We sell motion modules from a catalogue to small machine builders and labs, and they keep asking for a fast direct-drive axis. I'd like you to design a linear motor module with 860 mm of stroke that carries 10 kg at up to 3 m/s. The load's centre can sit 50 mm above where it bolts on. It should accelerate at 10 m/s² fully loaded, push 80 N all day, stop under power from full speed within 300 mm, and come back to the same spot within ±10 µm. The guides should last 10,000 km. We'd build about 600 a year. It's a mid-priced product, so cost matters, but not at the expense of the motion.

It always lies flat on a machine bed, indoors and dry, with some dust about. The beds have two rows of holes 123 mm apart at 100 mm pitch, some tapped M5 and some drilled for M6 from below, so it has to take both. Keep it within 1,200 mm long, 240 mm wide over everything that sticks out, and 100 mm high, loose cables aside. Two people lift it in, so 22 kg at most. Somebody will lean a hand on it, say 100 N, and it should still run. A screw dropped from straight above mustn't land in the motor.

The customer's servo drive sits in its own cabinet. It has a 330 V DC bus, can give 350 W continuously, reads position at 5 V over RS422, and wants end-of-travel signals on 24 V inputs. Its cables plug in with an M17 round connector for power and a nine-pin D for position. One thing worries me: if the drive dies near an end at full speed with the full load on, the carriage mustn't hit metal.

# The design

**1. How much thrust**

The carriage will weigh about 2.5 kg, so 12.5 kg moves. Stopping from 3 m/s in 300 mm takes 3²/(2 × 0.3) = 15 m/s², or 188 N. Accelerating at 10 m/s² takes 125 N. The emergency stop therefore sets the peak, and the 80 N push sets the continuous rating. I aim for 94.1 N continuous and 247.5 N peak.

**2. The coil moves and the magnets stay**

A fixed coil would spare the moving power cable. But it would have to cover the stroke plus the 141 mm core: 1,001 mm, or about 63 wound teeth in place of nine. The coil rides.

An ironless coil would have no magnetic pull, but it needs magnets on both sides, 176 instead of 88. At a middle price I take a flat iron core and accept a pull of about 900 N, which the guides must carry.

**3. Nine teeth over twelve poles**

- Nine teeth at 16 mm match twelve poles at 12 mm; both make 144 mm. The magnets are skewed by 3° against cogging.
- The core is 72 sheets of 0.5 mm electrical steel, 36 mm wide like the magnets. At 3 m/s the field alternates at 3/0.024 = 125 Hz, so solid steel would heat.
- I estimate 49.5 N/A, which gives 94 N at 1.9 A and 247.5 N at 5 A. Back EMF at 3 m/s is then 49.5 × √6 = 121 V peak between lines, well under 330 V.
- Each phase is three windings of 1.4 Ω. Copper loss is 3 × 1.9² × 4.2 = 45 W cold, and about 60 W hot. It leaves through an aluminium back plate into the carriage. A thermal switch lies over the end of one winding.
- The unit is potted. That keeps dust and fingers out, but a burnt winding means a new coil unit, held by six screws.

**4. A track that can be assembled safely**

The magnets sit on 6 mm steel plates under a 0.3 mm stainless skin. From skin to teeth is 0.8 mm, of which glue takes about 0.1. The 1,056 mm track is three plates of 288 mm and one of 192 mm. The short plate goes in last: the 158 mm coil unit rolls onto the rails over that bare stretch and is never lowered onto magnets. Two dowels on one edge let each plate fit one way only, so its poles can't be reversed.

**5. Two rails, one long block each**

The rails are size 15, 96 mm apart, with the magnetic pull centred between them. A second block on each rail would add 0.5 kg and cost, so I check one.

- Pull and weight give (900 + 123)/2 = 0.51 kN a block.
- At 12 m/s² the payload acts 96 mm above the balls and the motor 14 mm below them. That is (120 × 0.096 + 150 × 0.014)/2 = 6.8 N m a block. Against a rating of 120 N m and 12.8 kN, it counts as 0.73 kN.
- With a load factor of 2, life is 100 km × (12.8/(2 × 1.24))³, about 14,000 km. But 2 to 3.5 is usual above 2 m/s, and above about 2.2 the life falls short of 10,000.

**6. Wings round a fixed cover**

Length adds up as 860 stroke + 2 × 16 overtravel + 140 deck + 2 × 16 buffers + 2 × 10 end plates = 1,084 mm. Bellows that fold to a tenth of their stretched length would need 892/9 = 99 mm at each end, for the travel from buffer to buffer. The buffers' 16 mm is there already, but the other 83 is more than the 58 that the limit leaves.

So a fixed cover 107 mm wide spans the motor, and the carriage reaches round it with two wings. Their tops stand at 86 mm, 2.5 above the cover, so a flat tool plate clears it. The side slots stay open. That is the weak spot in dust; wipers on the blocks, the potting and the track's skin are the defence, still to be tested in dust.

**7. One extrusion for the frame**

The 6063-T6 base has the rail seats, the magnet bed, hollows and T-slots in one section. The seats are milled in one setting, with a shoulder for each rail. M5 screws go down through it, and M6 threads lie between them from below.

**8. What happens at the ends**

Two rubber buffers at each end take an estimated 20 J a pair, at 4.3 kN. The full load at full speed has ½ × 12.5 × 3² = 56 J. Shock absorbers for all of it would add length and cost.

Instead, the drive must short the phases when it fails, and the ramp toward an end is set to 12 m/s² at most with 10 kg on. I estimate that up to 18 J is then left for the buffers. This depends on the customer's settings, and I count it as a weakness. So before release the rubber that the model still has at each end must give way to hydraulic shock absorbers for the whole 56 J, tested with the full load. Their stroke, within which the coil's nose must stay clear of the end plate, their load on that plate and on the guides, and their fit in the 58 mm to spare at each end have to be worked out, and they will cost more.

The 10 mm 6061-T6 end plate bends about its upper screws. There, 55.8 mm of full-thickness metal remains between notches, counterbores and relief: 4,300 × 35.5/(55.8 × 10²/6) = 164 MPa, against a yield of 240.

**9. Position and limits**

A magnetic tape on the base's near wall is read by a 1 µm head hung from the near wing. At 932 mm the tape still lies under the head when the carriage touches either buffer. A vane on the carriage trips slot switches 9 mm past the stroke and 7 mm before the buffers. The left-hand limit is also the homing mark. Lying flat, the axis needs no holding brake.

**10. Leads laid in, not threaded**

The Ø7 motor lead leaves through an open rebate under the far wing. The Ø4 encoder lead crosses the deck in an open trench, under a clamp. Both can be laid in with their connectors on. They end on a plated steel plate behind the far wing, which earths both shells.

**Making 600 a year**

- Base and cover: extruded 6063-T6, sawn, milled, anodised.
- Carriage, end plates, back plate, head bracket: milled 6061-T6. Casting dies wouldn't pay, and the seats need milling anyway.
- Laminations: 43,200 a year, stamped in a compound die and phosphated.
- Insulators (PBT-GF30): moulded; buffers (NBR) too, but only until the shock absorbers replace them.
- Track plates: bright S235 bar, ground and nickel-plated.
- Track combs (acetal) and skins (304): laser-cut.
- Switch brackets, socket plate, vane: laser-cut and bent; the lead clamp is flat.
- Bought: rails and blocks, magnets, windings, tape, read head, switches, connectors, shock absorbers.

**Assembly and service**

1. Screw the rails to the base, then the three long track plates.
2. Stack the core, slip on the windings and pot the coil unit; screw it and the blocks to the carriage.
3. Roll the carriage on over the bare end, then fit the short track plate.
4. Stick on the tape; fit head, vane, leads and connectors.
5. Slide in the slot nuts; fit end plates with buffers, then the switches.
6. Fit the cover last. With the load off, four screws free it for service.

**Check against the brief**

- Stroke 860 mm: met, with 16 mm more at each end.
- 3 m/s with 10 kg: met on voltage; to be tested.
- 10 m/s² loaded: met by calculation; 12 toward the ends, 247.5/12.5 = 19.8 elsewhere. At 125 N the coil's heat allows it (94.1/125)² = 57% of the time.
- 80 N continuous: 94.1 N estimated; heating to be tested.
- Stop within 300 mm: met by calculation, 3²/(2 × 19.8) = 0.23 m.
- ±10 µm: to be tested.
- 10,000 km: not shown. About 14,000 by calculation at 12 m/s² and the lowest load factor, less if it is always driven harder; factor and preload must be settled with the guide's maker, or a larger guide chosen, before release; to be tested.
- Size: met with the rubber buffers, 1,084 × 210 × 86 mm of 1,200 × 240 × 100, from switch bracket to socket plate; the length with shock absorbers is still to be checked against 1,200.
- 22 kg: met, about 19 kg estimated.
- Bed holes and connectors: met, with Ø5.5 holes and M6 threads in rows 123 mm apart at 100 mm pitch, an M17 and a nine-pin D, and RS422 at 5 V from the head. Signals: met if the drive's 24 V inputs take NPN switches; the buyer must be asked, and if they don't, PNP ones go in.
- 350 W: met by estimate, 80 × 3 + 60 × (80/94.1)² = 283 W at the 80 N asked for. At the full 94.1 N it is a tight 342 W.
- 100 N hand: the cover bends by an estimated 3 mm, with 3.5 to the deck and 3.3 to the encoder lead. Tight, and a hand at the edge twists it too: both must be worked out, and the cover stiffened if they use up the gap; to be tested. A tool plate also sweeps 2.5 mm above that cover at up to 3 m/s, so the axis can't run on while the hand is there, as the brief wants. That part is missed and stays open: the buyer has yet to say whether it may stop instead. The manual then demands an interlocked guard on the machine that stops the axis before a hand can reach its path, at a distance that follows from the stopping time measured with the customer's own drive and load.
- Dropped screw: met from straight above, by a 107 mm cover over a 60 mm track; the sides are open.
- Drive failure at an end: missed by the buffers alone, 20 J against 56. Until the shock absorbers are in, there are only the shorting relay, which the customer's drive may not have, and the ramp limit; the estimated 18 J against 20 is too close to count as met; to be tested.
- Middle price: not costed; to be priced before release, shock absorbers included.

design.py (build123d, millimetres) builds the pieces and their assembly, and ends with product, the parts list, where each made piece names the folder of its shop programs. Its other words: bodies: what moves as one, the first standing still; joins: how the copies of a body hold; joints: a tree, each at 0 in the pose drawn; stops: copies that meet at the end of a range; cables: drawn only; order: each copy with the way it comes from, and how far; show: about six seconds of the product at work; stands: false if it is held, hung or bolted down; mounted: what a wall, door or bench holds; carries: the load of its use; yearly: how many are made in a year; spec: the ratings, loads, sizes and flows of such a product; drives: what moves each axis; tools: tool points with their payload; tolerances: datums, sizes and fits that matter, by piece. Part 1 of 2:

FILE: design.py
"""Semi-enclosed linear motor module, 145 wide, 860 stroke.

x runs along the travel from the middle of the base, -y is the side of the read head and the switches,
z = 0 is the base's underside.
"""
from math import cos, radians, sin, tan

from build123d import *


# ---- Holes: pitch, tap drill and clearance by thread size
PITCH = {3: 0.5, 4: 0.7, 5: 0.8, 6: 1.0}
TAP_DRILL = {3: 2.5, 4: 3.3, 5: 4.2, 6: 5.0}
CLEARANCE = {3: 3.4, 4: 4.5, 5: 5.5}
COUNTERBORE = {3: 6.0, 4: 8.0, 5: 9.5}
M4_COUNTERSINK, M4_SUNK_HEAD = 9.2, 8.96  # DIN 74 F, for ISO 10642
HEAD_SINK = (M4_COUNTERSINK - M4_SUNK_HEAD) / 2
CHIP_PITCHES = 3  # a blind hole is drilled so many pitches past its thread
LEAD_IN, REAM_STOCK = 0.3, 0.2

# ---- The module
LENGTH, WIDTH = 1084, 145
FLANK_Y = WIDTH / 2
STROKE = 860  # 16 short of the buffers at each end
CARRIAGE_X = -59

# ---- End plate
END_T = 10
END_LIFT = 0.2  # only the base bears on the bed
SHOULDER_Z, SHOULDER_R = 57.5, 3.2
END_SCREWS = [(side * 62, z) for side in (-1, 1) for z in (6, 26)]
END_BORE_DEPTH, END_THREAD = 5.5, 13
END_DOWELS = [(side * 25, 8) for side in (-1, 1)]
DOWEL_D, DOWEL_L, DOWEL_IN_BASE, DOWEL_PRESS, DOWEL_PLAY = 4, 12, 7, 0.03, 0.02
END_DOWEL_DEPTH, END_DOWEL_SLOT = 5.5, 5  # one dowel has a hole, the other a slot
NOTCH_L, NOTCH_H, NOTCH_DEPTH, NOTCH_R = 7.5, 8, 4.6, 1.6  # slot nuts go in here
LUG_L, LUG_W, LUG_T = 16, 62, 8  # carries the cover
BUFFER_Y, BUFFER_Z, BUFFER_D, BUFFER_L = 38.5, 61.5, 14, 16
BUFFER_FLOOR, BUFFER_HOLE, BUFFER_BORE, BUFFER_THREAD = 4, 4.8, 6.2, 6.6  # an M3 screw leaves a thick wall, which bulges before it folds
SPACER_D, SPACER_L, SPACER_HEAD_D, SPACER_HEAD = 5, 3.5, 6, 1  # the screw clamps this steel sleeve, whose head nips the rubber
RELIEF_W, RELIEF_H, RELIEF_Z, RELIEF_DEPTH, RELIEF_R = 61, 35, 42, 4, 3.2  # takes the coil's nose while the buffers give

# ---- Base
BASE_L = LENGTH - 2 * END_T
FLANK_H, WALL_Y, WALL_T, WALL_H = 30, 70, 2.5, 44
SLOT_Z = (8, 24.5)  # T-slots for DIN 562 M4 nuts
SLOT_MOUTH = 4.5
SLOT_LIP, SLOT_H, SLOT_DEPTH = 1.8, 7.4, 5.2
GROOVE_Z, GROOVE_DEPTH = (12.5, 20), 1
GUTTER_Z, FLOOR_Z, BED_Z = 31, 17, 16
RAIL_Y, SEAT_Z, SEAT_W = 48, 32, 16
LEDGE_W, LEDGE_H = 3, 3  # the rail's reference shoulder
BED_PLAY = 0.1  # a side, round the track plates
CELL_Z, CELL_TOP, CELL_R = (4, 12), 22, 2  # hollows of the extrusion
FLOOR_CELL_Y, SEAT_CELL_Y = (5, 20), (30, 41.5, 54.5)
MOUNT_Y, MOUNT_PITCH, MOUNT_COUNT = 61.5, 100, 11
MOUNT_THREAD, MOUNT_BORE_DEPTH = 12, 6.5  # ISO 273 holes for M5 from above, and between them M6 threads from below
PIN_D, PIN_DEPTH = 5, 8  # H7 holes for the user's ISO 2338 dowels
PIN_X, PIN_SLOT_X, PIN_SLOT_L = (-500, -400), 500, 7
EARTH_X, WASHER_T, SAFETY_WASHER_T, SPRING_WASHER_T = -480, 0.8, 0.5, 1.2  # the user's earth lug goes between the two plain washers
EARTH_STACK = SAFETY_WASHER_T + 2 * WASHER_T  # under the spring washer

# ---- Cover
COVER_Z, COVER_FLAT_Y, COVER_Y, BEVEL_Z, SKIRT_Z = 83.5, 43, 53.5, 79, 71.5
COVER_T, COVER_GAP = 2.5, 0.2  # wall, and play to each end plate
COVER_L = BASE_L - 2 * COVER_GAP
PAD_W, PAD_T = 12, 4.5  # under the screws
RIB_Y, RIB_FOOT_Y = 36, 44  # the ribs end in feet, level with the skirts
COVER_SCREW_Y, COVER_SCREW_IN = 24, 10.5  # from the end plate

# ---- Guides: ISO 12090 size 15, one long square block a rail, 28 high
RAIL_L, RAIL_W, RAIL_H, RAIL_PITCH, RAIL_HOLES = 1060, 15, 15, 60, 18
RAIL_BORE_D, RAIL_BORE_DEPTH = 7.5, 5.3
RAIL_TAP_ZONE = 0.15  # position of the base's threads; of the screws' 0.5 of room it leaves 0.35 to the rail
BLOCK_L, BLOCK_BODY_L, BLOCK_W, BLOCK_H, BLOCK_LIFT = 72.6, 53.6, 34, 28, 4.3
BLOCK_PITCH, NIPPLE_Z = 26, 20
BLOCK_THREAD = 5  # M4 x 5, as in the catalogue

# ---- Magnet track
POLE = 12
TRACK_LONG, TRACK_SHORT = 24 * POLE, 16 * POLE
TRACK_W, TRACK_T, TRACK_SCREW_Y, TRACK_SCREW_PITCH = 60, 6, 25, 96
TRACK_SEAM, TRACK_THREAD = 0.2, 7.5
MAGNET_L, MAGNET_W, MAGNET_T, SKEW = 9.5, 36, 3, 3
TRACK_PIN_X, TRACK_PIN_UP = (-72, 66), 2.5  # two dowels along a plate's far edge: it goes on the bed, and its comb on it, one way only
TRACK_PIN_HOLE, TRACK_PIN_DEPTH = 4.1, 4.5  # in bed and comb
COMB_PLAY, COMB_NOTCH = 0.1, 8.4  # a side, round each magnet; room for a screw's head
SKIN_SEAM = 0.6
SKIN_W, SKIN_T = 39, 0.3
AIR_GAP = 0.8  # the glue under magnets and skin takes 0.1 of it
TRACK_L = TRACK_SHORT + 3 * TRACK_LONG
SHORT_X = (TRACK_SHORT - TRACK_L) / 2
LONG_X = [TRACK_SHORT - TRACK_L / 2 + (k + 0.5) * TRACK_LONG for k in range(3)]
MAGNET_X = [(k + 0.5) * POLE - TRACK_L / 2 for k in range(TRACK_L // POLE)]
MAGNET_Z = BED_Z + TRACK_T

# ---- Coil unit, nine teeth over twelve poles; heights from the tips of the teeth
COIL_Z = MAGNET_Z + MAGNET_T + SKIN_T + AIR_GAP
COIL_L, COIL_W, COIL_R = 158, 58, 3
TEETH, TOOTH_PITCH, TOOTH_W, TOOTH_H = 9, 16, 6.6, 17
CORE_L, CORE_H, CORE_R, SHEET_T, SHEETS = 141, 28, 0.4, 0.5, 72
CORE_W = SHEETS * SHEET_T  # the stack is made up to this, within half a sheet
TOOTH_X = [(k - TEETH // 2) * TOOTH_PITCH for k in range(TEETH)]
TIE_X, TIE_Z, TIE_D, TIE_L = 64, 22.5, 3.2, 44  # ISO 273 fine; the stack is squared on its teeth before the nuts are tightened
KEY_X, KEY_W, KEY_T, KEY_SCREW_Y = (-32, 0, 32), 10, 4, 11
KEY_LIP, KEY_MOUTH, KEY_ROOM, KEY_PLAY = 2, 5, 5, 0.2
BACK_T = 4
SLEEVE_L, SLEEVE_T, SLEEVE_DRAFT = 16, 0.8, 0.5
FLANGE_W = 44  # 4 past the stack and 0.6 short of the winding at each end, which leaves room for the gate's vestige
TOOTH_PLAY, STACK_PLAY, WINDING_PLAY = 0.1, 0.4, 0.15  # a side: sleeve on tooth and on stack, winding on sleeve
WINDING_L, WINDING_W, WINDING_H, WINDING_R = 15.2, 45.2, 15, 4
LEAD_D, LEAD_SPAN, LEAD_Z = 0.8, 5, 9  # a winding's two pins
BOARD_L, BOARD_T, BOARD_Y, BOARD_R = 144, 1.6, 24, 1
BOARD_Z, BOARD_STEP_X = (1.5, 17, 27), -35  # its lower edge, its top under the motor lead, and its top at the lead's pads
BOARD_HOLE = 1.0
THERMAL_SIZE, THERMAL_X, THERMAL_Y = (13, 5.5, 3), -16, 21  # lies on the end of a winding
THERMAL_Z = TOOTH_H + THERMAL_SIZE[2] / 2

# ---- Motor lead: three phases and earth of 0.5 mm2, a screened pair for the thermal switch, and an overall screen
MOTOR_LEAD_D, PHASE_D, PAIR_D = 7, 1.4, 2.6
JACKET_X, JACKET_Y, JACKET_Z = 10, 23.5, 22  # the jacket ends here, lying lengthwise in the resin
MOTOR_LEAD_X, LEAD_BEND, LEAD_RISE = 50.5, 3 * MOTOR_LEAD_D, 18  # it turns out of the coil's side, rising by this angle to clear the rail
CORE_PADS = [(-52, 21), (-46, 23), (-40, 25)]  # U, V and W, each core at a height of its own
PHASE_BEND, FAN_L, FAN_ROOM_Y = 4.3, 14, (18.3, 27.6)  # the cores fan out beside the yoke, and turn into their pads
LUG_X, LUG_Y = -12, 24.5  # the earth core is screwed under the back plate
EARTH_LUG_L, EARTH_LUG_T, EARTH_BARREL_D, LOCK_WASHER_T = 10, 0.8, 3.2, 0.4

# ---- Carriage; heights from its underside
CARRIAGE_Z = 55
WING_L, WING_T, WING_H = 110, 13.5, 31
DECK_L, DECK_W, DECK_T, DECK_R = 140, 90, 13, 6.5  # 3.5 under the cover, which a hand's 100 N bends by 3
BLOCK_SEAT = SEAT_Z + BLOCK_H - CARRIAGE_Z
COIL_SEAT = COIL_Z + CORE_H + BACK_T - CARRIAGE_Z
COIL_PLAY, BLOCK_PLAY = 0.2, 0.3  # the far block finds its own place
POCKET_L, POCKET_Y, POCKET_R = 80, 24, 5
GREASE_D, GREASE_DEPTH = 16, 4.5  # a round groove lets the grease gun reach each nipple
BLOCK_SCREW_Z, COIL_SCREW_Z = 9, 9  # floors of the counterbores
TOOL_Y, TOOL_X = 66, (-50, -25, 25, 50)  # M5, with a dowel hole in the middle
TOOL_THREAD = 8
SIDE_X, SIDE_Z = (33, 45), (18, 25)  # M3, for the bracket of the user's cable chain
SIDE_HOLES = [(side * x, z) for side in (-1, 1) for x in SIDE_X for z in SIDE_Z]
SIDE_THREAD, WING_END_THREAD, VANE_THREAD, BRACKET_THREAD = 6, 4.4, 5.3, 8
WING_END_Z = 16.5
WINDOW_X, WINDOW_W, WINDOW_Z, WINDOW_H, WINDOW_R = 48.5, 10, 8, 6, 1.6
CHANNEL_Y, CHANNEL_DEPTH, CHANNEL_R = 66, 9.5, 3.5  # the spare cable way behind the near wing's window
REBATE_X, REBATE_W = 47, 19  # open below, as deep as the blocks' seats: the motor lead is laid in under the far wing
CLIP_X, CLIP_Y, CLIP_W, CLIP_T = 42.5, 66, 8, 1  # holds it there
TRENCH_X, TRENCH_W, TRENCH_DEPTH = 60, 4.2, 3.8  # open above: the encoder lead is laid across the deck
CLAMP_X, CLAMP_W, CLAMP_L, CLAMP_T = 56.5, 15, 48, 2  # a strip nips it there
CLAMP_SCREW_X, CLAMP_SCREW_Y, CLAMP_THREAD = 54.5, 18, 6.8
VANE_X, VANE_SEAT_W, VANE_SEAT_H, VANE_SEAT_DEPTH = 35, 14.4, 12, 2
VANE_SCREW_SPAN, VANE_SCREW_Z = 7, 7
BRACKET_SCREW_X, BRACKET_SCREW_Z = 5, 17
PLATE_SCREW_X = 22  # the far wing has a third screw, for the socket plate

# ---- Encoder
SCALE_W, SCALE_T, SCALE_Z = 10, 1.4, 37
SCALE_L, HEAD_GAP = 932, 0.6  # the tape reaches under the head at both buffers
HEAD_L, HEAD_W, HEAD_H = 35, 16.5, 12
HEAD_Y = WALL_Y + SCALE_T + HEAD_GAP
HEAD_SCREW_X, HEAD_SCREW_OUT = 13.5, 4.5
HEAD_THREAD = 6
HEAD_SPOUT, ENCODER_LEAD_D = 3, 4
FOOT_Z, FOOT_W, FOOT_T = SCALE_Z + HEAD_H / 2, 16, 6
POST_L, POST_T, POST_H, POST_EDGE, JACK_Z = 20, 10, 34, 0.8, 20
POST_BORE_DEPTH, FOOT_BORE_DEPTH, FOOT_SLOT = 4.5, 3, 1

# ---- Vane and switch stations
BEAM_Y = 87.5
VANE_W, VANE_T, VANE_STEP_Z, VANE_TIP_Z, VANE_TOP_Z, VANE_TIP_R = 14, 2, 53.5, 12, 66.5, 0.5
# The stations slide in the T-slot, and stand evenly about the vane's travel. As delivered, the inner switches are the limits: each trips
# 9 past the stroke and 7 before the buffers, and the axis is homed on the left one and the encoder's next index. The outer two are spare.
# For a home switch of its own a station is slid 24 inward: the outer switch takes the limit's place, and the inner trips 15 inside the stroke.
STATION_SPAN, STATION_Z = 916, 0.3
STATION_X = (VANE_X - STATION_SPAN / 2, VANE_X + STATION_SPAN / 2)
STATION_L, STATION_W, STATION_H, STATION_T, STATION_R = 41, 22, 14, 3, 2
STATION_SCREW_X = 4.5  # between the switches, where a straight key passes over their screws
CORNER_R = 2  # of laser-cut outlines
SWITCH_X = 12  # beam from the station's middle
SWITCH_W, SWITCH_H, SWITCH_SLOT, SWITCH_POST = 13.6, 15.5, 5, 5
SWITCH_TAB_L, SWITCH_TAB_T, SWITCH_BODY_L, SWITCH_BODY_H = 10.5, 1.5, 8.5, 6
SWITCH_SCREW_X, SWITCH_SCREW_SPAN, SWITCH_HOLE = 7, 7, 3.2
SWITCH_LEAD_D, SWITCH_LEAD_L = 2.6, 53  # as sold, the leads run on for 1 m

# ---- Socket plate behind the far wing
PLATE_T, PLATE_X, PLATE_FLANGE_X, PLATE_W = 2, -16, 28, 43
PLATE_Z, PLATE_TOP_Z, PLATE_SLOPE = 32, 78, ((9, 78), (43, 52))
LOBE_Y, LOBE_Z = 6, 20  # its lower part stands off the base's flank
POWER_Y, POWER_Z = CLIP_Y + CLIP_W / 2 + LEAD_BEND - FLANK_Y, CARRIAGE_Z + BLOCK_SEAT - CLIP_T - MOTOR_LEAD_D / 2
POWER_THREAD_D, POWER_THREAD_L, POWER_FLAT, POWER_NUT = 18, 6, 8.5, 21  # M17 circular connector in an M18 x 1 bulkhead
DSUB_Y, DSUB_Z, DSUB_SPAN = 24.5, 30, 25  # 25.5 under the power socket: room for a hood beside a plug of 30
DSUB_SHELL, DSUB_WALL, DSUB_WINDOW = (16.92, 8.36), 0.4, (20.5, 11.4)  # IEC 60807-3 DE-9: inside of the pin shell, and cut-out for rear mounting
POWER_BACK, DSUB_BACK, JACK_HOLE, PANEL_PLAY = 36, 38, 3.2, 0.1
WEDGE_WASHER_T = 1.8  # under the plate's screws

BUFFER_STOP = BASE_L / 2 - BUFFER_L - DECK_L / 2  # the carriage's middle when it meets the buffers
RAIL_X = [(k - (RAIL_HOLES - 1) / 2) * RAIL_PITCH for k in range(RAIL_HOLES)]
MOUNT_X = [(k - MOUNT_COUNT // 2) * MOUNT_PITCH for k in range(MOUNT_COUNT)]
MOUNT_TAP_X = [x + MOUNT_PITCH / 2 for x in MOUNT_X[:-1]]
TRACK_PINS = [(x + pin, TRACK_SCREW_Y) for x in (SHORT_X, *LONG_X) for pin in TRACK_PIN_X]
TRACK_SCREW_X = [(k + 0.5) * TRACK_SCREW_PITCH - TRACK_L / 2 for k in range(TRACK_L // TRACK_SCREW_PITCH)]
BLOCK_SCREWS = [(i * BLOCK_PITCH / 2, side * RAIL_Y + j * BLOCK_PITCH / 2) for side in (-1, 1) for i in (-1, 1) for j in (-1, 1)]
COIL_SCREWS = [(x, side * KEY_SCREW_Y) for x in KEY_X for side in (-1, 1)]
VANE_SCREWS = [side * VANE_X + k * VANE_SCREW_SPAN / 2 for side in (-1, 1) for k in (-1, 1)]
BRACKET_SCREWS = [(side * BRACKET_SCREW_X, BRACKET_SCREW_Z) for side in (-1, 1)]
PLATE_SCREWS = [*BRACKET_SCREWS, (PLATE_SCREW_X, BRACKET_SCREW_Z)]
WING_SCREWS = {-1: BRACKET_SCREWS, 1: PLATE_SCREWS}
CLAMP_SCREWS = [(CLAMP_SCREW_X, side * CLAMP_SCREW_Y) for side in (-1, 1)]
SWITCH_SCREWS = [(side * (SWITCH_X - SWITCH_SCREW_X), FLANK_Y - BEAM_Y + k * SWITCH_SCREW_SPAN / 2) for side in (-1, 1) for k in (-1, 1)]

SIDES = (-1, 1)
UP, DOWN, NEAR, FAR, LEFT, RIGHT = (0, 0, 1), (0, 0, -1), (0, -1, 0), (0, 1, 0), (-1, 0, 0), (1, 0, 0)
STANDING, HANGING = (Align.CENTER, Align.CENTER, Align.MIN), (Align.CENTER, Align.CENTER, Align.MAX)


# ---------------------------------------------------------------- features
def on(point, normal):
    """A place on a face, its z pointing out of the metal."""
    return Location(Plane(origin=point, x_dir=(0, 1, 0) if normal[0] else (1, 0, 0), z_dir=normal))


def bore(d, depth):
    Cylinder(d / 2, depth, align=HANGING, mode=Mode.SUBTRACT)


def drill_depth(size, thread):
    return thread + CHIP_PITCHES * PITCH[size]


def lead_in(d):
    Cone(d / 2, d / 2 + LEAD_IN, LEAD_IN, align=HANGING, mode=Mode.SUBTRACT)


def reamed(d, depth):
    """A blind dowel hole, drilled 1 past the reamer."""
    lead_in(d)
    bore(d, depth)
    bore(round(d) - REAM_STOCK, depth + 1)


def tapped(size, thread):
    """A blind tapped hole."""
    lead_in(size)
    bore(size, thread)
    bore(TAP_DRILL[size], drill_depth(size, thread))


def countersunk(depth):
    """A hole for an ISO 10642 M4 screw."""
    bore(CLEARANCE[4], depth)
    Cone(CLEARANCE[4] / 2, M4_COUNTERSINK / 2, (M4_COUNTERSINK - CLEARANCE[4]) / 2, align=HANGING, mode=Mode.SUBTRACT)


def mirrored(half):
    """A whole outline from its right half; corners are (u, v) or (u, v, radius)."""
    return [*half, *[(-u, *rest) for u, *rest in reversed(half)]]


def outline(corners, plane=Plane.XY):
    """A face through the corners, rounded where a corner has a radius."""
    with BuildSketch(plane) as face:
        with BuildLine():
            Polyline([c[:2] for c in corners], close=True)
        make_face()
        for radius in {c[2] for c in corners if len(c) > 2}:
            spots = [Vector(*c[:2]) for c in corners if c[2:] == (radius,)]
            fillet([v for v in face.vertices() if any((Vector(v) - s).length < 1e-6 for s in spots)], radius)
    return face.sketch


def thread(male, d, start, end, pitch=None):
    return {"male": male, "d": d, "pitch": pitch or PITCH[d], "from": list(start), "to": list(end)}


# ---------------------------------------------------------------- frame
def base_section(stock=0):
    """Outline and hollows across the base; stock is what the extrusion has on the faces that are milled."""
    r = 0.4

    def t_slot(z):
        lip, floor = FLANK_Y - SLOT_LIP, FLANK_Y - SLOT_DEPTH
        lower = [(FLANK_Y, SLOT_MOUTH), (lip, SLOT_MOUTH), (lip, SLOT_H), (floor, SLOT_H)]
        return [(y, z - h / 2, r) for y, h in lower] + [(y, z + h / 2, r) for y, h in reversed(lower)]

    ledge, bed = RAIL_Y - RAIL_W / 2, TRACK_W / 2 + BED_PLAY
    pad = [(WALL_Y, SCALE_Z - SCALE_W / 2 - 0.5), (WALL_Y + stock, SCALE_Z - SCALE_W / 2),
           (WALL_Y + stock, SCALE_Z + SCALE_W / 2), (WALL_Y, SCALE_Z + SCALE_W / 2 + 0.5)] if stock else []
    half = [(FLANK_Y, -stock), *t_slot(SLOT_Z[0]),
            (FLANK_Y, GROOVE_Z[0]), (FLANK_Y - GROOVE_DEPTH, GROOVE_Z[0] + GROOVE_DEPTH),
            (FLANK_Y - GROOVE_DEPTH, GROOVE_Z[1] - GROOVE_DEPTH), (FLANK_Y, GROOVE_Z[1]), *t_slot(SLOT_Z[1]),
            (FLANK_Y, FLANK_H, r), (WALL_Y, FLANK_H, r), *pad, (WALL_Y, WALL_H, r), (WALL_Y - WALL_T, WALL_H, r),
            (WALL_Y - WALL_T, GUTTER_Z, r), (ledge + SEAT_W, GUTTER_Z), (ledge + SEAT_W, SEAT_Z + stock),
            (ledge + stock, SEAT_Z + stock), (ledge + stock, SEAT_Z + LEDGE_H), (ledge - LEDGE_W, SEAT_Z + LEDGE_H, r),
            (ledge - LEDGE_W, FLOOR_Z, CELL_R), (bed - stock, FLOOR_Z), (bed - stock, BED_Z + stock)]
    (low, high), (a, b), (c, d, e) = CELL_Z, FLOOR_CELL_Y, SEAT_CELL_Y
    cells = [[(a, low), (b, low), (b, high), (a, high)], [(c, low), (e, low), (e, CELL_TOP), (d, CELL_TOP), (d, high), (c, high)]]
    return mirrored(half), [[(side * y, z, CELL_R) for y, z in cell[::side]] for cell in cells for side in SIDES]


def make_base():
    rim, cells = base_section()
    with BuildPart() as base:
        extrude(outline(rim, Plane.YZ), amount=BASE_L / 2, both=True)
        for cell in cells:
            extrude(outline(cell, Plane.YZ), amount=BASE_L / 2, both=True, mode=Mode.SUBTRACT)
        with Locations([(x, side * RAIL_Y, SEAT_Z) for x in RAIL_X for side in SIDES]):
            lead_in(4)
            bore(4, SEAT_Z - CELL_TOP)
        with Locations([(x, side * TRACK_SCREW_Y, BED_Z) for x in TRACK_SCREW_X for side in SIDES]):
            tapped(4, TRACK_THREAD)
        with Locations([(x, y, BED_Z) for x, y in TRACK_PINS]):
            lead_in(TRACK_PIN_HOLE)
            bore(TRACK_PIN_HOLE, TRACK_PIN_DEPTH)
        with Locations([(x, side * MOUNT_Y, GUTTER_Z) for x in MOUNT_X for side in SIDES]):
            bore(COUNTERBORE[5], MOUNT_BORE_DEPTH)
            bore(CLEARANCE[5], GUTTER_Z)
        with Locations([on((x, side * MOUNT_Y, 0), DOWN) for x in MOUNT_TAP_X for side in SIDES]):
            tapped(6, MOUNT_THREAD)
        with Locations([on((x, 0, 0), DOWN) for x in PIN_X]):
            reamed(PIN_D, PIN_DEPTH)
        with BuildSketch():
            with Locations((PIN_SLOT_X, 0)):
                SlotOverall(PIN_SLOT_L, PIN_D)
        extrude(amount=PIN_DEPTH, mode=Mode.SUBTRACT)
        with Locations([on((end * BASE_L / 2, y, z), (end, 0, 0)) for end in SIDES for y, z in END_SCREWS]):
            tapped(5, END_THREAD)
        with Locations([on((end * BASE_L / 2, y, z), (end, 0, 0)) for end in SIDES for y, z in END_DOWELS]):
            lead_in(DOWEL_D - DOWEL_PRESS)
            bore(DOWEL_D - DOWEL_PRESS, DOWEL_IN_BASE + 1)
    return base.part


def end_plate_outline():
    return mirrored([(FLANK_Y, END_LIFT), (FLANK_Y, SHOULDER_Z, SHOULDER_R), (COVER_Y, SHOULDER_Z, SHOULDER_R), (COVER_Y, BEVEL_Z), (COVER_FLAT_Y, COVER_Z)])


def make_end_plate():
    """Its inner face is x = 0."""
    lug_top = COVER_Z - PAD_T
    with BuildPart() as plate:
        extrude(outline(end_plate_outline(), Plane.YZ), amount=END_T, dir=LEFT)
        chamfer(plate.faces().sort_by(Axis.X)[0].edges(), LEAD_IN)
        with Locations((LUG_L / 2, 0, lug_top)):
            Box(LUG_L, LUG_W, LUG_T, align=HANGING)
        with BuildSketch(Plane.YZ):
            with Locations([(side * FLANK_Y, z) for side in SIDES for z in SLOT_Z]):
                RectangleRounded(2 * NOTCH_DEPTH, NOTCH_H, NOTCH_R)
        extrude(amount=-NOTCH_L, mode=Mode.SUBTRACT)
        with BuildSketch(Plane.YZ):
            with Locations((0, RELIEF_Z)):
                RectangleRounded(RELIEF_W, RELIEF_H, RELIEF_R)
        extrude(amount=-RELIEF_DEPTH, mode=Mode.SUBTRACT)
        with Locations([on((-END_T, y, z), (-1, 0, 0)) for y, z in END_SCREWS]):
            bore(COUNTERBORE[5], END_BORE_DEPTH)
            bore(CLEARANCE[5], END_T)
        with Locations(on((0, *END_DOWELS[0]), (1, 0, 0))):
            reamed(DOWEL_D + DOWEL_PLAY, END_DOWEL_DEPTH)
        with BuildSketch(Plane.YZ):
            with Locations(END_DOWELS[1]):
                SlotOverall(END_DOWEL_SLOT, DOWEL_D + DOWEL_PLAY)
        extrude(amount=-END_DOWEL_DEPTH, mode=Mode.SUBTRACT)
        with Locations([on((0, side * BUFFER_Y, BUFFER_Z), (1, 0, 0)) for side in SIDES]):
            tapped(3, BUFFER_THREAD)
        with Locations([(COVER_SCREW_IN, side * COVER_SCREW_Y, lug_top) for side in SIDES]):
            lead_in(4)
            bore(4, LUG_T)
    return plate.part


def cover_section():
    r, under = 0.5, COVER_Z - COVER_T
    slope = (COVER_Z - BEVEL_Z) / (COVER_Y - COVER_FLAT_Y)
    knee = COVER_FLAT_Y - COVER_T * slope / 2
    skirt, foot = COVER_Y - COVER_T, SKIRT_Z + COVER_T
    pad, rib = (COVER_SCREW_Y + PAD_W / 2, COVER_SCREW_Y - PAD_W / 2), (RIB_Y + COVER_T / 2, RIB_Y - COVER_T / 2)
    return mirrored([(COVER_FLAT_Y, COVER_Z), (COVER_Y, BEVEL_Z), (COVER_Y, SKIRT_Z, r), (skirt, SKIRT_Z, r),
                     (skirt, under - slope * (skirt - knee)), (knee, under),
                     (rib[0], under, r), (rib[0], foot, r), (RIB_FOOT_Y, foot, r), (RIB_FOOT_Y, SKIRT_Z, r), (rib[1], SKIRT_Z, r), (rib[1], under, r),
                     (pad[0], under, r), (pad[0], COVER_Z - PAD_T, r), (pad[1], COVER_Z - PAD_T, r), (pad[1], under, r)])


COVER_SCREWS = [(end * (BASE_L / 2 - COVER_SCREW_IN), side * COVER_SCREW_Y) for end in SIDES for side in SIDES]


def make_cover():
    """Its top is z = 0."""
    with BuildPart() as cover:
        extrude(outline(cover_section(), Plane.YZ.shift_origin((0, 0, -COVER_Z))), amount=COVER_L / 2, both=True)
        with Locations(COVER_SCREWS):
            countersunk(PAD_T)
    return cover.part


def make_buffer():
    """90 Shore A. A pair takes 20 J in 9.6 mm, at 4.3 kN, which the end plate bears: 1.8 m/s with 10 kg, or the bare carriage at full speed.
    The screws' heads lie 9.85 deep, and even there the coil's nose is 1.15 clear of the plate."""
    with BuildPart() as buffer:
        Cylinder(BUFFER_D / 2, BUFFER_L, align=STANDING)
        fillet(buffer.edges().sort_by(Axis.Z)[-1], 1)
        with Locations((0, 0, BUFFER_L)):
            bore(BUFFER_BORE, BUFFER_L - BUFFER_FLOOR)
            bore(BUFFER_HOLE, BUFFER_L)
    return buffer.part


def make_buffer_sleeve():
    with BuildPart() as sleeve:
        Cylinder(SPACER_D / 2, SPACER_L, align=STANDING)
        with Locations((0, 0, SPACER_L)):
            Cylinder(SPACER_HEAD_D / 2, SPACER_HEAD, align=STANDING)
        Hole(CLEARANCE[3] / 2)
    return sleeve.part


# ---------------------------------------------------------------- guides
def rail_section(play=0):
    w, h = RAIL_W / 2 + play, RAIL_H + play
    return mirrored([(w - 0.5, 0), (w, 0.5), (w, 5.5), (w - 2, 7.5), (w - 2, 9.5), (w, 11.5), (w, h - 1.5), (w - 1.5, h)])


def make_rail():
    with BuildPart() as rail:
        extrude(outline(rail_section(), Plane.YZ), amount=RAIL_L / 2, both=True)
        with Locations([(x, 0, RAIL_H) for x in RAIL_X]):
            bore(RAIL_BORE_D, RAIL_BORE_DEPTH)
            bore(CLEARANCE[4], RAIL_H)
    return rail.part


def make_block():
    """Steel body, two end caps with wipers, and a grease nipple at the end that no lead crosses; the ball circuits are not drawn.
    Rated for 100 km at 12.8 kN or 120 N m of pitch."""
    with BuildPart() as block:
        with Locations((0, 0, BLOCK_LIFT)):
            Box(BLOCK_BODY_L, BLOCK_W, BLOCK_H - BLOCK_LIFT, align=STANDING)
            chamfer(block.edges().filter_by(Axis.X), 0.5)
            Box(BLOCK_L, BLOCK_W - 1, BLOCK_H - BLOCK_LIFT - 0.6, align=STANDING)
        extrude(outline(rail_section(0.03), Plane.YZ), amount=BLOCK_L / 2, both=True, mode=Mode.SUBTRACT)
        with Locations(on((-BLOCK_L / 2, 0, NIPPLE_Z), LEFT)):
            Cylinder(3, 2, align=STANDING)
            Cylinder(2, 5.3, align=STANDING)
        with Locations((0, 0, BLOCK_H)), GridLocations(BLOCK_PITCH, BLOCK_PITCH, 2, 2):
            tapped(4, BLOCK_THREAD)
    return block.part


# ---------------------------------------------------------------- magnet track
def track_holes(length):
    return [((k + 0.5) * TRACK_SCREW_PITCH - length / 2, side * TRACK_SCREW_Y) for k in range(length // TRACK_SCREW_PITCH) for side in SIDES]


def track_plate(length):
    with BuildPart() as plate:
        Box(length - TRACK_SEAM, TRACK_W, TRACK_T, align=STANDING)
        with Locations([(x, y, TRACK_T) for x, y in track_holes(length)]):
            bore(CLEARANCE[4], TRACK_T)
        with Locations([(x, TRACK_SCREW_Y, TRACK_T) for x in TRACK_PIN_X]):
            lead_in(DOWEL_D - DOWEL_PRESS)
            bore(DOWEL_D - DOWEL_PRESS, TRACK_T)
    return plate.part


def make_long_track_plate():
    return track_plate(TRACK_LONG)


def make_short_track_plate():
    return track_plate(TRACK_SHORT)


def comb_window(x):
    """Corners of the room for the magnet at x."""
    u, v, skew = MAGNET_L / 2 + COMB_PLAY, MAGNET_W / 2 + COMB_PLAY, radians(SKEW)
    return [(x + i * u * cos(skew) - j * v * sin(skew), i * u * sin(skew) + j * v * cos(skew)) for i, j in ((-1, -1), (1, -1), (1, 1), (-1, 1))]


def comb_windows(length):
    return [comb_window((k + 0.5) * POLE - length / 2) for k in range(1, length // POLE - 1)]


def comb_outline(length):
    """Notched for the screws; the first and last magnets lie in open bays, drawn against the rung by their neighbours."""
    end, edge, notch = (length - TRACK_SEAM) / 2, TRACK_W / 2, COMB_NOTCH / 2
    half = [(-end, -edge)]
    for x, y in track_holes(length)[::2]:
        half += [(x - notch, -edge), (x - notch, y + notch, notch - 0.2), (x + notch, y + notch, notch - 0.2), (x + notch, -edge)]
    low, low_out, high_out, high = comb_window((length - POLE) / 2)
    half += [(end, -edge), (end, low_out[1]), low, high, (end, high_out[1])]
    return half + [(-x, -y, *radius) for x, y, *radius in half]


def track_comb(length):
    """Sets pitch and skew of the magnets while their glue cures, and stays to shut the gaps between them against chips."""
    with BuildPart() as comb:
        extrude(outline(comb_outline(length)), amount=MAGNET_T, dir=UP)
        for window in comb_windows(length):
            extrude(outline(window), amount=MAGNET_T, dir=UP, mode=Mode.SUBTRACT)
        with Locations([(x, TRACK_SCREW_Y, MAGNET_T) for x in TRACK_PIN_X]):
            bore(TRACK_PIN_HOLE, MAGNET_T)
    return comb.part


def make_long_track_comb():
    return track_comb(TRACK_LONG)


def make_short_track_comb():
    return track_comb(TRACK_SHORT)


def skin_outline(length):
    x, y = (length - SKIN_SEAM) / 2, SKIN_W / 2
    return mirrored([(x, -y, 1), (x, y, 1)])


def track_skin(length):
    with BuildPart() as skin:
        extrude(outline(skin_outline(length)), amount=SKIN_T)
    return skin.part


def make_long_track_skin():
    return track_skin(TRACK_LONG)


def make_short_track_skin():
    return track_skin(TRACK_SHORT)


def make_magnet():
    """Magnetised through its thickness, north up; every second one is turned over. With its dowels on the far side, each plate begins north up."""
    with BuildPart() as magnet:
        Box(MAGNET_L, MAGNET_W, MAGNET_T)
    return magnet.part


# ---------------------------------------------------------------- coil unit
def lamination_outline(key_slots=True):
    corners = [(-CORE_L / 2, TOOTH_H, CORE_R)]
    for x in TOOTH_X:
        a, b = x - TOOTH_W / 2, x + TOOTH_W / 2
        corners += [(a, TOOTH_H), (a, 0, CORE_R), (b, 0, CORE_R), (b, TOOTH_H)]
    corners += [(CORE_L / 2, TOOTH_H, CORE_R), (CORE_L / 2, CORE_H, CORE_R)]
    lip, room = CORE_H - KEY_LIP, (KEY_W + KEY_PLAY) / 2
    for x in reversed(KEY_X if key_slots else ()):
        corners += [(x + u, *rest) for u, *rest in mirrored([(KEY_MOUTH / 2, CORE_H), (KEY_MOUTH / 2, lip), (room, lip), (room, lip - KEY_ROOM, CORE_R)])]
    return corners + [(-CORE_L / 2, CORE_H, CORE_R)]


def make_lamination():
    with BuildPart() as sheet:
        extrude(outline(lamination_outline()), amount=SHEET_T)
        with Locations([(side * TIE_X, TIE_Z, SHEET_T) for side in SIDES]):
            bore(TIE_D, SHEET_T)
    return sheet.part


KEY_HOLES_Y = (-KEY_SCREW_Y, 0, KEY_SCREW_Y)


def make_core_key():
    with BuildPart() as key:
        Box(KEY_W, CORE_W, KEY_T, align=HANGING)
        with Locations([(0, y) for y in KEY_HOLES_Y]):
            bore(4, KEY_T)
    return key.part


def make_back_plate():
    with BuildPart() as plate:
        with BuildSketch():
            RectangleRounded(COIL_L, COIL_W, COIL_R)
        extrude(amount=BACK_T)
        with Locations([(x, y, BACK_T) for x, y in COIL_SCREWS]):
            bore(CLEARANCE[4], BACK_T)
        with Locations([(x, 0, BACK_T) for x in KEY_X]):
            countersunk(BACK_T)
        with Locations((LUG_X, LUG_Y, BACK_T)):
            bore(3, BACK_T)
    return plate.part


def sleeve_size(beyond=0):
    """The sleeve's bore at the flange, or an outline so far beyond it."""
    out = beyond + SLEEVE_L * tan(radians(SLEEVE_DRAFT))
    return TOOTH_W + 2 * (TOOTH_PLAY + out), CORE_W + 2 * (STACK_PLAY + out)


def make_insulator():
    """A sleeve over the tooth, and a flange against the yoke at z = 0."""
    with BuildPart() as insulator:
        with BuildSketch():
            RectangleRounded(WINDING_L, FLANGE_W, WINDING_R)
        extrude(amount=-SLEEVE_T)
        with BuildSketch():
            RectangleRounded(*sleeve_size(SLEEVE_T), SLEEVE_T)
        extrude(amount=SLEEVE_L, dir=DOWN, taper=SLEEVE_DRAFT)
        with BuildSketch():
            Rectangle(*sleeve_size())
        extrude(amount=SLEEVE_L, dir=DOWN, taper=SLEEVE_DRAFT, mode=Mode.SUBTRACT)
    return insulator.part


PIN_END_Y = BOARD_Y + BOARD_T + 0.8


def make_winding():
    """Six layers of 26 turns of 0.5 mm enamelled wire, drawn as one ring with its two pins; z = 0 is the yoke."""
    with BuildPart() as winding:
        with BuildSketch(Plane.XY.offset(-SLEEVE_T)):
            RectangleRounded(WINDING_L, WINDING_W, WINDING_R)
            RectangleRounded(*sleeve_size(SLEEVE_T + WINDING_PLAY), SLEEVE_T + WINDING_PLAY, mode=Mode.SUBTRACT)
        extrude(amount=-WINDING_H)
        with Locations([on((side * LEAD_SPAN / 2, WINDING_W / 2, LEAD_Z - TOOTH_H), (0, 1, 0)) for side in SIDES]):
            Cylinder(LEAD_D / 2, PIN_END_Y - WINDING_W / 2, align=STANDING)
    return winding.part


def make_thermal_switch():
    """Its sleeve and its screened pair keep the 24 V apart from the phases; neither touches the link board's copper."""
    with BuildPart() as switch:
        Box(*THERMAL_SIZE)
    return switch.part


WINDING_PADS = [[(x + side * LEAD_SPAN / 2, LEAD_Z) for side in SIDES] for x in TOOTH_X]


def board_outline():
    end, (low, step, top) = BOARD_L / 2, BOARD_Z
    return [(x, z, BOARD_R) for x, z in ((-end, low), (end, low), (end, step), (BOARD_STEP_X, step), (BOARD_STEP_X, top), (-end, top))]


def make_link_board():
    """Joins the windings in series and in star; its y is the height above the tips of the teeth."""
    with BuildPart() as board:
        extrude(outline(board_outline()), amount=BOARD_T)
        with Locations([(x, y, BOARD_T) for x, y in sum(WINDING_PADS, CORE_PADS)]):
            bore(BOARD_HOLE, BOARD_T)
    return board.part


BEND_X = MOTOR_LEAD_X - LEAD_BEND
LEAD_PLANE = Plane(origin=(BEND_X, JACKET_Y, JACKET_Z)).rotated((LEAD_RISE, 0, 0))  # of the motor lead's first bend
THERMAL_END_X = THERMAL_X + THERMAL_SIZE[0] / 2


def make_potting():
    """The resin that fills the unit from the tips of the teeth to the back plate; plugs keep it out of the keys' threads. It grips 35 of the motor lead's jacket."""
    # It also runs into the narrow gaps round sleeves and keys, and round the lead's cores and the earth lug; these rooms are drawn empty
    with BuildPart() as potting:
        with BuildSketch():
            RectangleRounded(COIL_L, COIL_W, COIL_R)
        extrude(amount=CORE_H)
        extrude(outline(lamination_outline(key_slots=False), Plane.XZ), amount=CORE_W / 2, both=True, mode=Mode.SUBTRACT)
        with BuildSketch(Plane.XY.offset(TOOTH_H)):
            with Locations([(x, 0) for x in TOOTH_X]):
                RectangleRounded(WINDING_L, WINDING_W, WINDING_R)
        extrude(amount=-SLEEVE_L, mode=Mode.SUBTRACT)
        with Locations([on((side * TIE_X, 0, TIE_Z), (0, 1, 0)) for side in SIDES]):
            Cylinder(1.5, TIE_L, mode=Mode.SUBTRACT)
            Cylinder(3.2, CORE_W + 2 * 2.4, mode=Mode.SUBTRACT)
        extrude(outline(board_outline(), Plane.XZ.offset(-BOARD_Y)), amount=BOARD_T, dir=FAR, mode=Mode.SUBTRACT)
        with Locations((THERMAL_X, THERMAL_Y, THERMAL_Z)):
            Box(*THERMAL_SIZE, mode=Mode.SUBTRACT)
        with Locations([on((x, PIN_END_Y, z), FAR) for x, z in sum(WINDING_PADS, [])]):
            bore(LEAD_D, PIN_END_Y - WINDING_W / 2)
        last, floor = CORE_PADS[0][0] - PHASE_D, TOOTH_H + THERMAL_SIZE[2]
        room = [(last, floor), (THERMAL_END_X, floor), (THERMAL_END_X, TOOTH_H), (JACKET_X, TOOTH_H), (JACKET_X, CORE_H), (last, CORE_H)]
        extrude(outline(room, Plane.XZ.offset(-FAN_ROOM_Y[0])), amount=FAN_ROOM_Y[1] - FAN_ROOM_Y[0], dir=FAR, mode=Mode.SUBTRACT)
        with BuildLine(LEAD_PLANE) as way:
            Line((JACKET_X - BEND_X, 0), (0, 0))
            CenterArc((0, LEAD_BEND), LEAD_BEND, -90, 90)
        with BuildSketch(Plane.YZ.offset(JACKET_X)):
            with Locations((JACKET_Y, JACKET_Z)):
                Circle(MOTOR_LEAD_D / 2)
        sweep(path=way.line, mode=Mode.SUBTRACT)
    return potting.part


# ---------------------------------------------------------------- carriage
def carriage_outline():
    wing, deck = WING_L / 2, DECK_L / 2
    return mirrored([(wing, -FLANK_Y), (wing, -DECK_W / 2, DECK_R), (deck, -DECK_W / 2, CORNER_R),
                     (deck, DECK_W / 2, CORNER_R), (wing, DECK_W / 2, DECK_R), (wing, FLANK_Y)])


def block_pocket(side):
    """From y to y; the near block bears on the outer wall."""
    return side * POCKET_Y, side * (RAIL_Y + BLOCK_W / 2 + (BLOCK_PLAY if side > 0 else 0))


CHANNEL = (-WINDOW_X, -(CHANNEL_Y + POCKET_Y) / 2, WINDOW_W, CHANNEL_Y - POCKET_Y, CHANNEL_R)  # middle, sizes and corner
REBATE = (REBATE_X, (FLANK_Y + POCKET_Y) / 2 + 2, REBATE_W, FLANK_Y - POCKET_Y + 2 * POCKET_R, POCKET_R)


def make_carriage():
    with BuildPart() as carriage:
        extrude(outline(carriage_outline()), amount=DECK_T)
        with Locations([(0, side * (FLANK_Y - WING_T / 2)) for side in SIDES]):
            Box(WING_L, WING_T, WING_H, align=STANDING)
        chamfer(carriage.edges().group_by(Axis.Z)[-1], LEAD_IN)

        # Underside: seats of coil and blocks, and the cable ways
        Box(DECK_L, COIL_W + 2 * COIL_PLAY, COIL_SEAT, align=STANDING, mode=Mode.SUBTRACT)
        with BuildSketch():
            for inner, outer in map(block_pocket, SIDES):
                with Locations((0, (inner + outer) / 2)):
                    RectangleRounded(POCKET_L, abs(outer - inner), POCKET_R)
        extrude(amount=BLOCK_SEAT, mode=Mode.SUBTRACT)
        for (x, y, *sizes), depth in ((CHANNEL, CHANNEL_DEPTH), (REBATE, BLOCK_SEAT)):
            with BuildSketch():
                with Locations((x, y)):
                    RectangleRounded(*sizes)
            extrude(amount=depth, mode=Mode.SUBTRACT)
        chamfer(carriage.edges().group_by(Axis.Z)[0], LEAD_IN)
        with Locations([on((-DECK_L / 2, side * RAIL_Y, GREASE_DEPTH - GREASE_D / 2), LEFT) for side in SIDES]):
            bore(GREASE_D, (DECK_L - BLOCK_L) / 2)
        with Locations(on((CLIP_X, CLIP_Y, BLOCK_SEAT), DOWN)):
            tapped(3, CLAMP_THREAD)

        # From above: screws of blocks and coil, the encoder lead's trench, and the tool face
        with Locations([(x, y, WING_H) for x, y in BLOCK_SCREWS]):
            bore(COUNTERBORE[4], WING_H - BLOCK_SCREW_Z)
            bore(CLEARANCE[4], WING_H)
        with Locations([(x, y, DECK_T) for x, y in COIL_SCREWS]):
            bore(COUNTERBORE[4], DECK_T - COIL_SCREW_Z)
            bore(CLEARANCE[4], DECK_T)
        with Locations((TRENCH_X, 0, DECK_T)):
            Box(TRENCH_W, WIDTH, TRENCH_DEPTH, align=HANGING, mode=Mode.SUBTRACT)
        with Locations([(x, y, DECK_T) for x, y in CLAMP_SCREWS]):
            tapped(3, CLAMP_THREAD)
        with Locations([(x, side * TOOL_Y, WING_H) for x in TOOL_X for side in SIDES]):
            tapped(5, TOOL_THREAD)
        with Locations([(0, side * TOOL_Y, WING_H) for side in SIDES]):
            reamed(PIN_D, PIN_DEPTH)

        # Outer faces of the wings; the near one has the window and the vane's seats
        near = Plane.XZ.offset(FLANK_Y)
        with BuildSketch(near):
            with Locations((-WINDOW_X, WINDOW_Z)):
                RectangleRounded(WINDOW_W, WINDOW_H, WINDOW_R)
        extrude(amount=CHANNEL_Y - CHANNEL_R - FLANK_Y, mode=Mode.SUBTRACT)
        with BuildSketch(near):
            with Locations([(k * VANE_X, 0) for k in SIDES]):
                RectangleRounded(VANE_SEAT_W, 2 * VANE_SEAT_H, WINDOW_R)
        extrude(amount=-VANE_SEAT_DEPTH, mode=Mode.SUBTRACT)
        with Locations([on((x, VANE_SEAT_DEPTH - FLANK_Y, VANE_SCREW_Z), NEAR) for x in VANE_SCREWS]):
            tapped(3, VANE_THREAD)
        with Locations([on((x, side * FLANK_Y, z), (0, side, 0)) for side in SIDES for x, z in SIDE_HOLES]):
            tapped(3, SIDE_THREAD)
        with Locations([on((x, side * FLANK_Y, z), (0, side, 0)) for side in SIDES for x, z in WING_SCREWS[side]]):
            tapped(4, BRACKET_THREAD)
        with Locations([on((end * WING_L / 2, side * TOOL_Y, WING_END_Z), (end, 0, 0)) for end in SIDES for side in SIDES]):
            tapped(4, WING_END_THREAD)
    return carriage.part


# ---------------------------------------------------------------- encoder
POST_SCREW_Z = CARRIAGE_Z + BRACKET_SCREW_Z - FOOT_Z

def make_head_bracket():
    """y = 0 lies on the wing, z = 0 on the head; the foot's slots set the gap to the scale."""
    against = (Align.CENTER, Align.MAX, Align.MIN)
    with BuildPart() as bracket:
        Box(HEAD_L, FOOT_W, FOOT_T, align=against)
        Box(POST_L, POST_T, POST_H, align=against)
        chamfer(bracket.edges().group_by(Axis.Z)[-1], POST_EDGE)
        with Locations([on((side * BRACKET_SCREW_X, -POST_T, POST_SCREW_Z), (0, -1, 0)) for side in SIDES]):
            bore(COUNTERBORE[4], POST_BORE_DEPTH)
            bore(CLEARANCE[4], POST_T)
        with Locations(on((0, -POST_T, JACK_Z), (0, -1, 0))):
            bore(3, POST_T)
        for width, depth in ((COUNTERBORE[3], FOOT_BORE_DEPTH), (CLEARANCE[3], FOOT_T)):
            with BuildSketch(Plane.XY.offset(FOOT_T)):
                with Locations([(side * HEAD_SCREW_X, -HEAD_SCREW_OUT) for side in SIDES]):
                    SlotCenterToCenter(FOOT_SLOT, width, rotation=90)
            extrude(amount=-depth, mode=Mode.SUBTRACT)
    return bracket.part


HEAD_SCREWS = [(side * HEAD_SCREW_X, HEAD_Y - FLANK_Y - HEAD_SCREW_OUT) for side in SIDES]


def make_read_head():
    """y = 0 faces the scale, z = 0 is its top; the lead leaves toward +x."""
    with BuildPart() as head:
        Box(HEAD_L, HEAD_W, HEAD_H, align=(Align.CENTER, Align.MAX, Align.MAX))
        chamfer(head.edges(), LEAD_IN)
        with Locations(HEAD_SCREWS):
            tapped(3, HEAD_THREAD)
        with Locations(on((HEAD_L / 2, -HEAD_W / 2, -HEAD_H / 2), (1, 0, 0))):
            Cylinder(ENCODER_LEAD_D / 2 + 0.8, HEAD_SPOUT, align=STANDING)
    return head.part


def make_scale():
    with BuildPart() as tape:
        Box(SCALE_L, SCALE_T, SCALE_W, align=(Align.CENTER, Align.MAX, Align.CENTER))
    return tape.part


# ---------------------------------------------------------------- vane and switches
VANE_STEP = BEAM_Y + VANE_T / 2 - (FLANK_Y - VANE_SEAT_DEPTH)  # from its seat to the blade's outer face


def make_vane():
    """y = 0 lies on its seat in the wing, z = 0 is the underside of the step. The blade bears some 35 N from the side, and is no handle."""
    t, top, tip = VANE_T, VANE_TOP_Z - VANE_STEP_Z, VANE_TIP_Z - VANE_STEP_Z
    section = [(0, top), (-t, top), (-t, t, t), (-VANE_STEP, t, 2 * t), (-VANE_STEP, tip), (t - VANE_STEP, tip), (t - VANE_STEP, 0, t), (0, 0, 2 * t)]
    with BuildPart() as vane:
        extrude(outline(section, Plane.YZ), amount=VANE_W / 2, both=True)
        across = vane.edges().filter_by(Axis.Y).group_by(Axis.Z)
        fillet(across[0], VANE_TIP_R)
        fillet(across[-1], CORNER_R)
        with Locations([on((side * VANE_SCREW_SPAN / 2, -t, CARRIAGE_Z + VANE_SCREW_Z - VANE_STEP_Z), (0, -1, 0)) for side in SIDES]):
            bore(CLEARANCE[3], t)
    return vane.part


def make_switch_bracket():
    """y = 0 lies on the base's flank, z = 0 is its underside; the screws' slots run through the bend."""
    t, outer = STATION_T, STATION_R + STATION_T
    section = [(0, STATION_H), (-t, STATION_H), (-t, t, STATION_R), (-STATION_W, t), (-STATION_W, 0), (0, 0, outer)]
    with BuildPart() as bracket:
        extrude(outline(section, Plane.YZ), amount=STATION_L / 2, both=True)
        fillet(bracket.edges().filter_by(Axis.Y).group_by(Axis.Z)[-1] + bracket.edges().filter_by(Axis.Z).group_by(Axis.Y)[0], CORNER_R)
        with Locations([(side * STATION_SCREW_X, 0, 0) for side in SIDES]):
            Box(CLEARANCE[4], outer, SLOT_Z[0] - STATION_Z, align=(Align.CENTER, Align.MAX, Align.MIN), mode=Mode.SUBTRACT)
            with Locations(on((0, -t, SLOT_Z[0] - STATION_Z), NEAR), (0, -outer, t)):
                bore(CLEARANCE[4], t)
        with Locations([(x, y, t) for x, y in SWITCH_SCREWS]):
            bore(3, t)
    return bracket.part


def make_slot_switch():
    """The beam crosses at x = 0; the lead leaves toward +x."""
    with BuildPart() as switch:
        Box(SWITCH_TAB_L, SWITCH_W, SWITCH_TAB_T, align=(Align.MAX, Align.CENTER, Align.MIN))
        Box(SWITCH_BODY_L, SWITCH_W, SWITCH_BODY_H, align=(Align.MIN, Align.CENTER, Align.MIN))
        Box(SWITCH_POST, SWITCH_W, SWITCH_H, align=STANDING)
        with Locations((0, 0, SWITCH_BODY_H)):
            Box(SWITCH_POST, SWITCH_SLOT, SWITCH_H, align=STANDING, mode=Mode.SUBTRACT)
        chamfer(switch.edges().filter_by(Axis.Y).group_by(Axis.Z)[-1], 0.6)
        with Locations([(-SWITCH_SCREW_X, side * SWITCH_SCREW_SPAN / 2, SWITCH_TAB_T) for side in SIDES]):
            bore(SWITCH_HOLE, SWITCH_TAB_T)
    return switch.part


# ---------------------------------------------------------------- leads and sockets
def make_lead_clip():
    """A P-clip: z = 0 lies on its seat, with the screw at the origin and the lead along y."""
    reach, r = MOTOR_LEAD_X - CLIP_X, MOTOR_LEAD_D / 2
    with BuildPart() as clip:
        with BuildSketch(Plane.XZ):
            with Locations((reach, 0)):
                Rectangle(reach + CLIP_W / 2, 2 * CLIP_T, align=(Align.MAX, Align.MAX))
            with Locations((reach, -r - CLIP_T)):
                Circle(r + CLIP_T)
                Circle(r, mode=Mode.SUBTRACT)
        extrude(amount=CLIP_W / 2, both=True)
        bore(CLEARANCE[3], 2 * CLIP_T)
    return clip.part


def make_lead_clamp():
    with BuildPart() as clamp:
        with BuildSketch():
            RectangleRounded(CLAMP_W, CLAMP_L, CORNER_R)
            with Locations([(x - CLAMP_X, y) for x, y in CLAMP_SCREWS]):
                Circle(CLEARANCE[3] / 2, mode=Mode.SUBTRACT)
        extrude(amount=CLAMP_T)
    return clamp.part


def socket_plate_outline():
    """The leg that stands out: y from the wing, z from the bed."""
    return [(0, PLATE_Z), (LOBE_Y, PLATE_Z, 1), (LOBE_Y, LOBE_Z, CORNER_R), (PLATE_W, LOBE_Z, CORNER_R),
            (*PLATE_SLOPE[1], CORNER_R), (*PLATE_SLOPE[0], CORNER_R), (0, PLATE_TOP_Z)]


def dsub_window():
    """The cut-out runs into the jack posts' holes."""
    y, z, ear = DSUB_WINDOW[0] / 2, DSUB_WINDOW[1] / 2, JACK_HOLE / 2
    tip = DSUB_SPAN / 2 + ear
    half = [(y, -z, CORNER_R), (y, -ear), (tip, -ear, 1.5), (tip, ear, 1.5), (y, ear), (y, z, CORNER_R)]
    return [(DSUB_Y + u, DSUB_Z + v, *radius) for u, v, *radius in mirrored(half)]


def make_socket_plate():
    """y = 0 lies on the far wing; x and z are the carriage's middle and the bed."""
    t = PLATE_T
    section = [(PLATE_FLANGE_X, 0), (PLATE_FLANGE_X, t), (PLATE_X + t, t, t), (PLATE_X + t, PLATE_W), (PLATE_X, PLATE_W), (PLATE_X, 0, 2 * t)]
    with BuildPart() as plate:
        extrude(outline(section, Plane.XY.offset(LOBE_Z)), amount=PLATE_TOP_Z - LOBE_Z, dir=UP)
        extrude(outline(socket_plate_outline(), Plane.YZ), amount=PLATE_FLANGE_X, both=True, mode=Mode.INTERSECT)
        fillet(plate.edges().filter_by(Axis.Y).group_by(Axis.X)[-1], CORNER_R)
        with Locations([on((x, t, CARRIAGE_Z + z), FAR) for x, z in PLATE_SCREWS]):
            bore(CLEARANCE[4], t)
        with BuildSketch(Plane.YZ.offset(PLATE_X)):
            with Locations((POWER_Y, POWER_Z)):
                Circle(POWER_THREAD_D / 2 + PANEL_PLAY)
            with Locations((POWER_Y, POWER_Z - POWER_FLAT - PANEL_PLAY)):
                Rectangle(POWER_THREAD_D, 2, align=(Align.CENTER, Align.MAX), mode=Mode.SUBTRACT)
        extrude(amount=t, mode=Mode.SUBTRACT)
        extrude(outline(dsub_window(), Plane.YZ.offset(PLATE_X)), amount=t, dir=RIGHT, mode=Mode.SUBTRACT)
    return plate.part


def make_power_socket():
    """z = 0 bears on the back of the panel. Its closed shell clamps the lead's jacket and screen; four power pins, two signal pins and a key stand in its mouth."""
    with BuildPart() as socket:
        Cylinder(11, 3, align=HANGING)
        Cylinder(9.5, POWER_BACK - 8, align=HANGING)
        with BuildSketch():
            RegularPolygon(16 / 2, 6, major_radius=False)
        extrude(amount=-POWER_BACK)
        Cylinder(POWER_THREAD_D / 2, POWER_THREAD_L, align=STANDING)
        with Locations((0, POWER_FLAT, 0)):
            Box(POWER_THREAD_D, 2, POWER_THREAD_L, align=(Align.CENTER, Align.MIN, Align.MIN), mode=Mode.SUBTRACT)
        Cylinder(16.9 / 2, 16, align=STANDING)
        with Locations((0, 0, 16)):
            bore(14, 10)
        with Locations((0, 0, 6)):
            with PolarLocations(4, 4, start_angle=0, angular_range=180, endpoint=True):
                Cylinder(0.5, 7, align=STANDING)
            with Locations((-1.5, -4), (1.5, -4)):
                Cylinder(0.3, 6, align=STANDING)
            with Locations((0, -6.8)):
                Box(1.6, 1.4, 9, align=STANDING)
    return socket.part


def make_socket_nut():
    with BuildPart() as nut:
        with BuildSketch():
            RegularPolygon(POWER_NUT / 2, 6, major_radius=False)
            Circle(POWER_THREAD_D / 2, mode=Mode.SUBTRACT)
        extrude(amount=3)
    return nut.part


def dsub_shell(wall=0):
    """The D, with sides at 10 degrees."""
    r, half_h = 2.6 + wall, DSUB_SHELL[1] / 2 + wall
    wide = DSUB_SHELL[0] / 2 + wall - r + r / tan(radians(40))
    return mirrored([(wide - 2 * half_h * tan(radians(10)), -half_h, r), (wide, half_h, r)])


def make_encoder_socket():
    """z = 0 bears on the back of the panel; nine pins stand in its D-shaped shell. The closed hood clamps the lead's jacket and screen."""
    with BuildPart() as socket:
        extrude(outline(mirrored([(15.5, 0), (15.5, -16, 3), (7, 4 - DSUB_BACK, 3)]), Plane.XZ), amount=15 / 2, both=True)
        Cylinder(4, DSUB_BACK, align=HANGING)
        with GridLocations(DSUB_SPAN, 0, 2, 1):
            bore(3, 5)
        extrude(outline(dsub_shell(DSUB_WALL)), amount=6)
        extrude(outline(dsub_shell()), amount=6, mode=Mode.SUBTRACT)
        for count, y in ((5, 1.42), (4, -1.42)):
            with Locations((0, y)), GridLocations(2.74, 0, count, 1):
                Cylinder(0.5, 5, align=STANDING)
    return socket.part


def make_jack_post():
    with BuildPart() as post:
        with BuildSketch():
            RegularPolygon(4.8 / 2, 6, major_radius=False)
        extrude(amount=4.2)
        Cylinder(1.5, 6, align=HANGING)
        with Locations((0, 0, 4.2)):
            bore(2.8, 3.6)
    return post.part
